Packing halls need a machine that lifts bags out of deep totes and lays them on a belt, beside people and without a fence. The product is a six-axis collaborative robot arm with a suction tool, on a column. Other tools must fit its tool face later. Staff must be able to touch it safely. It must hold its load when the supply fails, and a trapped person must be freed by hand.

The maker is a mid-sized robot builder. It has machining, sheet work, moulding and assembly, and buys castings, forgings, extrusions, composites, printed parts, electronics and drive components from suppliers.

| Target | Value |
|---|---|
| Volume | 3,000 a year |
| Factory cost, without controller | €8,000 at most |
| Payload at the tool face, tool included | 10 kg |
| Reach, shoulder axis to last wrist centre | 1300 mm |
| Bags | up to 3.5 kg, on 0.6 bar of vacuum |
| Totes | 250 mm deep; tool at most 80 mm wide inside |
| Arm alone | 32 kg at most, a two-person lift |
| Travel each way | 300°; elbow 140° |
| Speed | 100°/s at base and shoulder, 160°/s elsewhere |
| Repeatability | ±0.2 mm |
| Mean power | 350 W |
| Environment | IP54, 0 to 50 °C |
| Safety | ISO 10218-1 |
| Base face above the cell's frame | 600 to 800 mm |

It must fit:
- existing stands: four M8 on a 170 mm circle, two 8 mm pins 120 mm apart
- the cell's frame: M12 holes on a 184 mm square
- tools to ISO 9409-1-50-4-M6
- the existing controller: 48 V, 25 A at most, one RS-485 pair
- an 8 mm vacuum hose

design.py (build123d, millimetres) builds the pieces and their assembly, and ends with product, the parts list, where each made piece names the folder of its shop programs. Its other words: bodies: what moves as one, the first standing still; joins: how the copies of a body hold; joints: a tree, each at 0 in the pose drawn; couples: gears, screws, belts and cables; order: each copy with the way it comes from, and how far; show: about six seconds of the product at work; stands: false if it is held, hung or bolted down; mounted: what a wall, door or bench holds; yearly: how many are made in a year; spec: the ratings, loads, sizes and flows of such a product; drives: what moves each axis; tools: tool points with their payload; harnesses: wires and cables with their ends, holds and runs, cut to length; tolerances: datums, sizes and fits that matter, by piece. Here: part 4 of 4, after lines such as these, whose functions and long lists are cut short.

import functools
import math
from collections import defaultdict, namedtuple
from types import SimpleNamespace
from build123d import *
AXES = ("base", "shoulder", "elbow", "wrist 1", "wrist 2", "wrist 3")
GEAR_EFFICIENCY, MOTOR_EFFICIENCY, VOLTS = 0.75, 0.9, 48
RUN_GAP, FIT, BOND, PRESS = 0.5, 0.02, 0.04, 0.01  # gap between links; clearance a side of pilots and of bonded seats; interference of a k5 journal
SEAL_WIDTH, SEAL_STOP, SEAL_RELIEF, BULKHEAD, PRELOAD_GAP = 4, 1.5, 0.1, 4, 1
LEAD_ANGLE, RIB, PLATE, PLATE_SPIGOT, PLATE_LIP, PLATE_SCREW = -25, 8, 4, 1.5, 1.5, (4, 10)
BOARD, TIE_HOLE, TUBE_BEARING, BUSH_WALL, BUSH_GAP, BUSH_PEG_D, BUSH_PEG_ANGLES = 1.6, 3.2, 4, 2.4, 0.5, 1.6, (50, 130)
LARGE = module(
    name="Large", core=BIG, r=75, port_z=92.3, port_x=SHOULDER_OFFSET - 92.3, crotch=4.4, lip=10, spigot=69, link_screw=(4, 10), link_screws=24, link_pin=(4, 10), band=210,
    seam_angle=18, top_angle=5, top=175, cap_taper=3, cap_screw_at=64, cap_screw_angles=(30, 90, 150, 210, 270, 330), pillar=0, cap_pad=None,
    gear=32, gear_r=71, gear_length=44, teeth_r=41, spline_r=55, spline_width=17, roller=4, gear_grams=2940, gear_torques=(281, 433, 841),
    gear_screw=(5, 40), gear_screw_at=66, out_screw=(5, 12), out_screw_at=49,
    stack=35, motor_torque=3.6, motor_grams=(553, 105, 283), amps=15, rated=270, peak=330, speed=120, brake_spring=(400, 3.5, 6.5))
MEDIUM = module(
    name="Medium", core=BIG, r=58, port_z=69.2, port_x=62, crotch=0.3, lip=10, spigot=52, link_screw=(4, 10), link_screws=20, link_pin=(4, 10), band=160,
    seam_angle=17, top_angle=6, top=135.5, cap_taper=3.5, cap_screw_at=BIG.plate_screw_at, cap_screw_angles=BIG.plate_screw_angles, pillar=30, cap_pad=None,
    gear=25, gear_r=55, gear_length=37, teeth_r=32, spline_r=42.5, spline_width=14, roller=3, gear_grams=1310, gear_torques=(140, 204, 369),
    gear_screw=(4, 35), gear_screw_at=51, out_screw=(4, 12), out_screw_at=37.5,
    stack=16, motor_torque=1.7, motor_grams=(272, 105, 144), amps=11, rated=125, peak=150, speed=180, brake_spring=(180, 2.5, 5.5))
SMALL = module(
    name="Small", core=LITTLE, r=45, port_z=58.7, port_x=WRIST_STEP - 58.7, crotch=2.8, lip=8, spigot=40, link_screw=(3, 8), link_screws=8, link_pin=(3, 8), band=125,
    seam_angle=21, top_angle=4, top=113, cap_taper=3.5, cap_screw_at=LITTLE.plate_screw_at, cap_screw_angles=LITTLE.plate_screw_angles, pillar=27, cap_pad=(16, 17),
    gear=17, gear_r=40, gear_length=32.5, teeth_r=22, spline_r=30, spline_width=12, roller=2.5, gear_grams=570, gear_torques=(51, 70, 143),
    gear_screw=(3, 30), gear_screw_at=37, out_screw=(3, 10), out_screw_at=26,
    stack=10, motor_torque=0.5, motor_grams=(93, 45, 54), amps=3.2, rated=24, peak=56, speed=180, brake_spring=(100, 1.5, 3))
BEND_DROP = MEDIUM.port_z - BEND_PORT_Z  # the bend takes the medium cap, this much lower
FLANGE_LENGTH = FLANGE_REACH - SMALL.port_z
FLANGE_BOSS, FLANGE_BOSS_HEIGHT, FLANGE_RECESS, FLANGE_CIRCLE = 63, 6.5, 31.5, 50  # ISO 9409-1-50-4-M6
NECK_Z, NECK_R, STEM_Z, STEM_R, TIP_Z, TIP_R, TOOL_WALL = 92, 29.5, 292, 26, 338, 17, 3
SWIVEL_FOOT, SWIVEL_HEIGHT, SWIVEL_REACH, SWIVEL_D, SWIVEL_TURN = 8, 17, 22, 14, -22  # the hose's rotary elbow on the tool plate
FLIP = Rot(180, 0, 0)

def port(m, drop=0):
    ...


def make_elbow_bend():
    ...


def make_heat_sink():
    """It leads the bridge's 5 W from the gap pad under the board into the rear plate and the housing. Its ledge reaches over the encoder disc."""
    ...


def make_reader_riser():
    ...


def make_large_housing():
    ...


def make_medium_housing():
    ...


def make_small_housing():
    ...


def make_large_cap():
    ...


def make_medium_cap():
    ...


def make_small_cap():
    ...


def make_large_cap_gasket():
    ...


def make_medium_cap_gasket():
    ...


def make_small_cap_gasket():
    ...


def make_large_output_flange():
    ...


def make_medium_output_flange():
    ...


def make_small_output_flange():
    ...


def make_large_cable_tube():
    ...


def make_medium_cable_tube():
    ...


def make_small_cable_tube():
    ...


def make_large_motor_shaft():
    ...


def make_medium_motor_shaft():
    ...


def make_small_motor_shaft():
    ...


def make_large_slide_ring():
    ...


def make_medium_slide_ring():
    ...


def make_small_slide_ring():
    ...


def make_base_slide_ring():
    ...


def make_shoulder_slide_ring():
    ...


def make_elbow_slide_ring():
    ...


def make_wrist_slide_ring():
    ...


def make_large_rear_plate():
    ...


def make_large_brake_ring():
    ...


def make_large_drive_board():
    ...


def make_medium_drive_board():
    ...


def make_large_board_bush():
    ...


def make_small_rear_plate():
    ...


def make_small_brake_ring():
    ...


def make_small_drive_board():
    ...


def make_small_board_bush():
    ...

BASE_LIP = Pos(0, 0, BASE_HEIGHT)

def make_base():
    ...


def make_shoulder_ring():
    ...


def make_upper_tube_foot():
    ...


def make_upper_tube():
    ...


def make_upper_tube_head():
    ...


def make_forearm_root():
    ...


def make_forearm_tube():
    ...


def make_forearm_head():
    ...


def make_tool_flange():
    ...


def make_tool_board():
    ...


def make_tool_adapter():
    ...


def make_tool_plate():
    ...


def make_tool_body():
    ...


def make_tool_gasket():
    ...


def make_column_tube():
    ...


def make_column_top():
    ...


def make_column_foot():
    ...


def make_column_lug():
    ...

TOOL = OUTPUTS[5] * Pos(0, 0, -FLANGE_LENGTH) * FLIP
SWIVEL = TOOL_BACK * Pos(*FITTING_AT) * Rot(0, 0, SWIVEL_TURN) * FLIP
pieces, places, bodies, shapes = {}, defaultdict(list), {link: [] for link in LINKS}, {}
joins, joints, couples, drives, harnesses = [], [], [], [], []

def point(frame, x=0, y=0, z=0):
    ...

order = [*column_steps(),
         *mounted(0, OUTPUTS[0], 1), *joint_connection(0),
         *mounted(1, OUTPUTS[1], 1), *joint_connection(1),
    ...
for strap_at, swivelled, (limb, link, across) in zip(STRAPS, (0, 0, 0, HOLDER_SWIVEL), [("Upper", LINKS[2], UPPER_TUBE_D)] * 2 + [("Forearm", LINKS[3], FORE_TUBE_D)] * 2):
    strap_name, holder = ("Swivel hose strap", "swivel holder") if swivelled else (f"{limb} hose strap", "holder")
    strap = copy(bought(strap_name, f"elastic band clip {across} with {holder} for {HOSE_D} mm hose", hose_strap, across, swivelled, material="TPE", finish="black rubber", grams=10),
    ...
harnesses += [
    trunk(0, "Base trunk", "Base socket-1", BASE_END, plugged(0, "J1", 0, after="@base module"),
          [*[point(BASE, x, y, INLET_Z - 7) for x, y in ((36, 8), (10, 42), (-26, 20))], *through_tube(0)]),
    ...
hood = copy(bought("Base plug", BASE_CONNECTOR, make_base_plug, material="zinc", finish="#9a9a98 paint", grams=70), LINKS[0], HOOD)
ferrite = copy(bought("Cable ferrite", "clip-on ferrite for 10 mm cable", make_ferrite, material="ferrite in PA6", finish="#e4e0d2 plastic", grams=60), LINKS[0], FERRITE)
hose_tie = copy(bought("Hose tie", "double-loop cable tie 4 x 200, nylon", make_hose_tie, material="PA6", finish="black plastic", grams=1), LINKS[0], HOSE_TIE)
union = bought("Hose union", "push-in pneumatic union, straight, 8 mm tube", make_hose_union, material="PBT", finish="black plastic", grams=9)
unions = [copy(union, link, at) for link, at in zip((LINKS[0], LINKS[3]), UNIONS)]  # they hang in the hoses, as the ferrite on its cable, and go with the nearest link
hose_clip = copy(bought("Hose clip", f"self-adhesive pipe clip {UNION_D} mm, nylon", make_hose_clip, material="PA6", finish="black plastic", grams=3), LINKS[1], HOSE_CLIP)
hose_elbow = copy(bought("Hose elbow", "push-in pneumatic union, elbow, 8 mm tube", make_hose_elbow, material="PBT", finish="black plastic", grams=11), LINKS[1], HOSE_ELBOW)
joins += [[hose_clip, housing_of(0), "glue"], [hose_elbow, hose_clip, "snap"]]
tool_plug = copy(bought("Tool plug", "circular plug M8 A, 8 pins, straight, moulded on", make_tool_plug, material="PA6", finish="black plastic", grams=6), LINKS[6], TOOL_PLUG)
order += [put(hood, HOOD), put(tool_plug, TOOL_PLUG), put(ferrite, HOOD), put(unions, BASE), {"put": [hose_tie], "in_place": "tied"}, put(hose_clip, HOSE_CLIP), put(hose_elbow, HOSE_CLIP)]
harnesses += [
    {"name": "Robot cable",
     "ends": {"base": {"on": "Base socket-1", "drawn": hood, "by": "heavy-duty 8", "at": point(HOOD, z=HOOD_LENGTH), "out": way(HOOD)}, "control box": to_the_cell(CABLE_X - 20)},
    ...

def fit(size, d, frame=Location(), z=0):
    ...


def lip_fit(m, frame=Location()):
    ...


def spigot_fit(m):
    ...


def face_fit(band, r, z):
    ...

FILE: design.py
def module_fits(m):
    c = m.core
    return {f"{m.name} housing": [lip_fit(m, port(m)), fit("H7", 2 * (m.gear_r + FIT), z=m.gear_face), fit("H7", c.front[1], z=m.front_z + 1), fit("H7", c.stator + 2 * FIT, z=m.stator_z + 1),
                                  fit("H8", c.seal[1], z=m.seal_z + 2), face_fit(0.05, m.spline_r, m.gear_seat), face_fit(0.05, -c.stator / 2 - 2, m.plate_z)],
            f"{m.name} output flange": [spigot_fit(m), fit("H7", 2 * (m.spline_r + FIT), z=m.lip + 1), fit("H7", c.tube[2], z=1), fit("H8", c.nose_seal[1], z=m.lip - 2),
                                        face_fit(0.05, m.teeth_r, m.lip), face_fit(0.05, c.tube[2] / 2 - 0.5, 1.5 - c.hub)],
            f"{m.name} cable tube": [fit("h6", c.tube[2] + c.tube_press, z=1), fit("h7", c.tube[2] - FIT, z=m.board_z), face_fit(0.1, c.tube[2] / 2 - 0.5, m.board_top + BUSH_GAP + TUBE_BEARING)],
            f"{m.name} motor shaft": [fit("js5", c.front[0] + PRESS, z=m.front_z + 1), fit("js5", c.rear[0] + PRESS, z=m.rear_z + 1), fit("h6", c.cam_seat - FIT, z=m.cam_z[0] + 2),
                                      fit("h8", c.nose_seal[0], z=m.lip - 1), fit("h8", c.seal[0] - SEAL_RELIEF, z=m.seal_z), fit("h8", c.rotor_bore - BOND, z=m.stator_z + 1),
                                      fit("h9", c.brake_seat, z=m.brake_z), fit("h7", c.encoder_seat - FIT, z=m.disc_z + 1),
                                      face_fit(0.05, c.brake_seat / 2 + 2, m.spring_z), face_fit(0.05, (c.brake_seat - c.groove) / 2, m.clip_z + c.clip),
                                      face_fit(0.05, c.rear[0] / 2 + 0.6, m.rear_z)],
            f"{c.name} rear plate": [fit("H7", c.rear[1], z=m.rear_z + 2 - m.plate_z), fit("h7", c.stator, z=-0.5),
                                     face_fit(0.05, c.plate_boss / 2 + 2, PLATE), face_fit(0.05, c.rear[1] / 2 - 1, m.rear_top - m.plate_z)]}


FITS = {**module_fits(LARGE), **module_fits(MEDIUM), **module_fits(SMALL),
        "Base": [lip_fit(LARGE, BASE_LIP)], "Elbow bend": [lip_fit(MEDIUM, FLIP), lip_fit(MEDIUM, port(MEDIUM, BEND_DROP))],
        "Shoulder ring": [spigot_fit(LARGE)], "Upper tube head": [spigot_fit(MEDIUM)], "Forearm root": [spigot_fit(MEDIUM)], "Forearm head": [spigot_fit(SMALL)],
        "Tool flange": [lip_fit(SMALL), fit("H7", FLANGE_RECESS, z=3 - FLANGE_LENGTH)]}


def copies(name, shape=None):
    shape = shape or shapes[name]()
    return [at * shape for at in places[name]]


if __name__ == "__main__":
    assembly = Compound(children=[
        *copies("Column foot", make_column_foot()),  # Column foot
        *copies("Column tube", make_column_tube()),  # Column tube
        *copies("Column top", make_column_top()),  # Column top
        *copies("Column lug", make_column_lug()),  # Column lug
        *copies("Wire tray"),  # Wire tray
        *copies("Tray clamp"),  # Tray clamp
        *copies("Base pin"),  # Base pin
        *copies("Base diamond pin"),  # Base diamond pin
        *copies("Base socket"),  # Base socket
        *copies("Tie mount"),  # Tie mount
        *copies("Base", make_base()),  # Base
        *copies("Base bolt M8x25"),  # Base bolt M8x25
        *copies("Button screw M3x8"),  # Button screw M3x8
        *copies("Large housing", make_large_housing()),  # Large housing
        *copies("Large motor seal"),  # Large motor seal
        *copies("Large motor stator"),  # Large motor stator
        *copies("Large motor windings"),  # Large motor windings
        *copies("Large motor rotor"),  # Large motor rotor
        *copies("Large motor shaft", make_large_motor_shaft()),  # Large motor shaft
        *copies("Large front bearing inner ring"),  # Large front bearing inner ring
        *copies("Large front bearing outer ring"),  # Large front bearing outer ring
        *copies("Large rear bearing inner ring"),  # Large rear bearing inner ring
        *copies("Large rear bearing outer ring"),  # Large rear bearing outer ring
        *copies("Large preload spring"),  # Large preload spring
        *copies("Bore snap ring 42"),  # Bore snap ring 42
        *copies("Shaft snap ring 30"),  # Shaft snap ring 30
        *copies("Large rear plate", make_large_rear_plate()),  # Large rear plate
        *copies("Large friction washer"),  # Large friction washer
        *copies("Large brake ring", make_large_brake_ring()),  # Large brake ring
        *copies("Large brake spring"),  # Large brake spring
        *copies("Large brake shim"),  # Large brake shim
        *copies("Shaft circlip 35"),  # Shaft circlip 35
        *copies("Brake solenoid"),  # Brake solenoid
        *copies("Brake pin"),  # Brake pin
        *copies("Large flexspline"),  # Large flexspline
        *copies("Large crossed roller outer ring"),  # Large crossed roller outer ring
        *copies("Large crossed roller inner ring"),  # Large crossed roller inner ring
        *copies("Large circular spline"),  # Large circular spline
        *copies("Large wave generator"),  # Large wave generator
        *copies("Large output flange", make_large_output_flange()),  # Large output flange
        *copies("Large cable tube", make_large_cable_tube()),  # Large cable tube
        *copies("Large output seal"),  # Large output seal
        *copies("Large motor encoder disc"),  # Large motor encoder disc
        *copies("Large output encoder ring"),  # Large output encoder ring
        *copies("Set screw M2x3"),  # Set screw M2x3
        *copies("Set screw M2x5"),  # Set screw M2x5
        *copies("Large drive board", make_large_drive_board()),  # Large drive board
        *copies("Large board bush", make_large_board_bush()),  # Large board bush
        *copies("Large tube bearing inner ring"),  # Large tube bearing inner ring
        *copies("Large tube bearing outer ring"),  # Large tube bearing outer ring
        *copies("Heat sink", make_heat_sink()),  # Heat sink
        *copies("Thermal pad"),  # Thermal pad
        *copies("Reader riser", make_reader_riser()),  # Reader riser
        *copies("Motor encoder reader"),  # Motor encoder reader
        *copies("Output encoder reader"),  # Output encoder reader
        *copies("Screw M4x10"),  # Screw M4x10
        *copies("Gear screw M5x40"),  # Gear screw M5x40
        *copies("Dowel 4x10"),  # Dowel 4x10
        *copies("Screw M5x12"),  # Screw M5x12
        *copies("Standoff M3x19"),  # Standoff M3x19
        *copies("Button screw M3x6"),  # Button screw M3x6
        *copies("Link screw M4x10"),  # Link screw M4x10
        *copies("Base slide ring", make_base_slide_ring()),  # Base slide ring
        *copies("Base band"),  # Base band
        *copies("Shoulder slide ring", make_shoulder_slide_ring()),  # Shoulder slide ring
        *copies("Shoulder band"),  # Shoulder band
        *copies("Large slide ring", make_large_slide_ring()),  # Large slide ring
        *copies("Large band"),  # Large band
        *copies("Shoulder ring", make_shoulder_ring()),  # Shoulder ring
        *copies("Upper tube foot", make_upper_tube_foot()),  # Upper tube foot
        *copies("Upper tube head", make_upper_tube_head()),  # Upper tube head
        *copies("Upper tube", make_upper_tube()),  # Upper tube
        *copies("Dowel 3x8"),  # Dowel 3x8
        *copies("Thread lock screw M5x12"),  # Thread lock screw M5x12
        *copies("Medium housing", make_medium_housing()),  # Medium housing
        *copies("Medium motor stator"),  # Medium motor stator
        *copies("Medium motor windings"),  # Medium motor windings
        *copies("Medium motor rotor"),  # Medium motor rotor
        *copies("Medium motor shaft", make_medium_motor_shaft()),  # Medium motor shaft
        *copies("Medium brake spring"),  # Medium brake spring
        *copies("Medium flexspline"),  # Medium flexspline
        *copies("Medium crossed roller outer ring"),  # Medium crossed roller outer ring
        *copies("Medium crossed roller inner ring"),  # Medium crossed roller inner ring
        *copies("Medium circular spline"),  # Medium circular spline
        *copies("Medium wave generator"),  # Medium wave generator
        *copies("Medium output flange", make_medium_output_flange()),  # Medium output flange
        *copies("Medium cable tube", make_medium_cable_tube()),  # Medium cable tube
        *copies("Medium drive board", make_medium_drive_board()),  # Medium drive board
        *copies("Cap pillar 30"),  # Cap pillar 30
        *copies("Gear screw M4x35"),  # Gear screw M4x35
        *copies("Screw M4x12"),  # Screw M4x12
        *copies("Medium slide ring", make_medium_slide_ring()),  # Medium slide ring
        *copies("Medium band"),  # Medium band
        *copies("Elbow bend", make_elbow_bend()),  # Elbow bend
        *copies("Elbow slide ring", make_elbow_slide_ring()),  # Elbow slide ring
        *copies("Elbow band"),  # Elbow band
        *copies("Forearm root", make_forearm_root()),  # Forearm root
        *copies("Forearm head", make_forearm_head()),  # Forearm head
        *copies("Forearm tube", make_forearm_tube()),  # Forearm tube
        *copies("Link screw M3x8"),  # Link screw M3x8
        *copies("Small housing", make_small_housing()),  # Small housing
        *copies("Small motor seal"),  # Small motor seal
        *copies("Small motor stator"),  # Small motor stator
        *copies("Small motor windings"),  # Small motor windings
        *copies("Small motor rotor"),  # Small motor rotor
        *copies("Small motor shaft", make_small_motor_shaft()),  # Small motor shaft
        *copies("Small front bearing inner ring"),  # Small front bearing inner ring
        *copies("Small front bearing outer ring"),  # Small front bearing outer ring
        *copies("Small rear bearing inner ring"),  # Small rear bearing inner ring
        *copies("Small rear bearing outer ring"),  # Small rear bearing outer ring
        *copies("Small preload spring"),  # Small preload spring
        *copies("Bore snap ring 26"),  # Bore snap ring 26
        *copies("Shaft snap ring 17"),  # Shaft snap ring 17
        *copies("Small rear plate", make_small_rear_plate()),  # Small rear plate
        *copies("Small friction washer"),  # Small friction washer
        *copies("Small brake ring", make_small_brake_ring()),  # Small brake ring
        *copies("Small brake spring"),  # Small brake spring
        *copies("Small brake shim"),  # Small brake shim
        *copies("Shaft circlip 20"),  # Shaft circlip 20
        *copies("Shaft circlip 18"),  # Shaft circlip 18
        *copies("Small flexspline"),  # Small flexspline
        *copies("Small crossed roller outer ring"),  # Small crossed roller outer ring
        *copies("Small crossed roller inner ring"),  # Small crossed roller inner ring
        *copies("Small circular spline"),  # Small circular spline
        *copies("Small wave generator"),  # Small wave generator
        *copies("Small output flange", make_small_output_flange()),  # Small output flange
        *copies("Small cable tube", make_small_cable_tube()),  # Small cable tube
        *copies("Small output seal"),  # Small output seal
        *copies("Small motor encoder disc"),  # Small motor encoder disc
        *copies("Small output encoder ring"),  # Small output encoder ring
        *copies("Small drive board", make_small_drive_board()),  # Small drive board
        *copies("Small board bush", make_small_board_bush()),  # Small board bush
        *copies("Small tube bearing inner ring"),  # Small tube bearing inner ring
        *copies("Small tube bearing outer ring"),  # Small tube bearing outer ring
        *copies("Cap pillar 27"),  # Cap pillar 27
        *copies("Gear screw M3x30"),  # Gear screw M3x30
        *copies("Screw M3x10"),  # Screw M3x10
        *copies("Standoff M3x15"),  # Standoff M3x15
        *copies("Small slide ring", make_small_slide_ring()),  # Small slide ring
        *copies("Small band"),  # Small band
        *copies("Wrist slide ring", make_wrist_slide_ring()),  # Wrist slide ring
        *copies("Flange slide ring", make_wrist_slide_ring()),  # Flange slide ring
        *copies("Wrist band"),  # Wrist band
        *copies("Tool board spacer"),  # Tool board spacer
        *copies("Tool socket"),  # Tool socket
        *copies("Tool flange", make_tool_flange()),  # Tool flange
        *copies("Tool board", make_tool_board()),  # Tool board
        *copies("Button screw M3x10"),  # Button screw M3x10
        *copies("Large cap gasket", make_large_cap_gasket()),  # Large cap gasket
        *copies("Large cap", make_large_cap()),  # Large cap
        *copies("Button screw M3x16"),  # Button screw M3x16
        *copies("Button screw M3x30"),  # Button screw M3x30
        *copies("Medium cap gasket", make_medium_cap_gasket()),  # Medium cap gasket
        *copies("Medium cap", make_medium_cap()),  # Medium cap
        *copies("Button screw M3x12"),  # Button screw M3x12
        *copies("Small cap gasket", make_small_cap_gasket()),  # Small cap gasket
        *copies("Small cap", make_small_cap()),  # Small cap
        *copies("Tool pin"),  # Tool pin
        *copies("Tool adapter", make_tool_adapter()),  # Tool adapter
        *copies("Tool plate", make_tool_plate()),  # Tool plate
        *copies("Tool body", make_tool_body()),  # Tool body
        *copies("Suction cup fitting"),  # Suction cup fitting
        *copies("Suction cup"),  # Suction cup
        *copies("Suction cup lip"),  # Suction cup lip
        *copies("Hose fitting"),  # Hose fitting
        *copies("Vacuum sensor"),  # Vacuum sensor
        *copies("Tool gasket", make_tool_gasket()),  # Tool gasket
        *copies("Cup insert"),  # Cup insert
        *copies("Screw sleeve"),  # Screw sleeve
        *copies("Bonded seal"),  # Bonded seal
        *copies("Tool screw M6x20"),  # Tool screw M6x20
        *copies("Upper hose strap"),  # Upper hose strap
        *copies("Forearm hose strap"),  # Forearm hose strap
        *copies("Swivel hose strap"),  # Swivel hose strap
        *copies("Base plug"),  # Base plug
        *copies("Cable ferrite"),  # Cable ferrite
        *copies("Hose tie"),  # Hose tie
        *copies("Hose union"),  # Hose union
        *copies("Hose clip"),  # Hose clip
        *copies("Hose elbow"),  # Hose elbow
        *copies("Tool plug"),  # Tool plug
    ])

product = {
    "name": "Six-axis collaborative robot arm with suction tool",
    "yearly": 3000,
    "pieces": pieces, "bodies": bodies, "joins": joins, "joints": joints, "couples": couples, "drives": drives, "order": order, "harnesses": harnesses,
    "tools": [{"on": "Tool flange-1", "at": point(TOOL), "payload_kg": 10}],  # tool included; the suction cup itself lifts 4 kg
    "tolerances": {name: {"general": "ISO 2768-mK", "features": features} for name, features in FITS.items()},
    "stands": False, "mounted": ["Column foot-1"],
    "show": [{"move": dict(zip(AXES, angles)), "seconds": seconds} for angles, seconds in (
        ((39, -32, -14, 40, 4, 0), 1.4), ((44, 4, 0, -10, 4, 60), 1), ((-79, -23, 53, -35, -25, 0), 1.4), ((-92, -60, 64, -10, 4, -60), 1), ((0, 0, 0, 0, 0, 0), 1.6))],
    # The arm's 28.9 kg, with 18.4 kg of column and 1 kg of tool, which are estimates.
    "spec": {"grams": 48300, "volts": VOLTS, "watts": 350, "ip": 54, "celsius": [0, 50], "mates": [["Base-1", "PCD 170"], ["Tool flange-1", "PCD 50"]],
             "flows": [{"of": "air", "bar": 0.6, "in": point(TOOL, z=TIP_Z + 8), "out": point(SWIVEL, SWIVEL_REACH - 4, 0, SWIVEL_HEIGHT), "bore": 5}]},  # 0.6 bar of vacuum
}
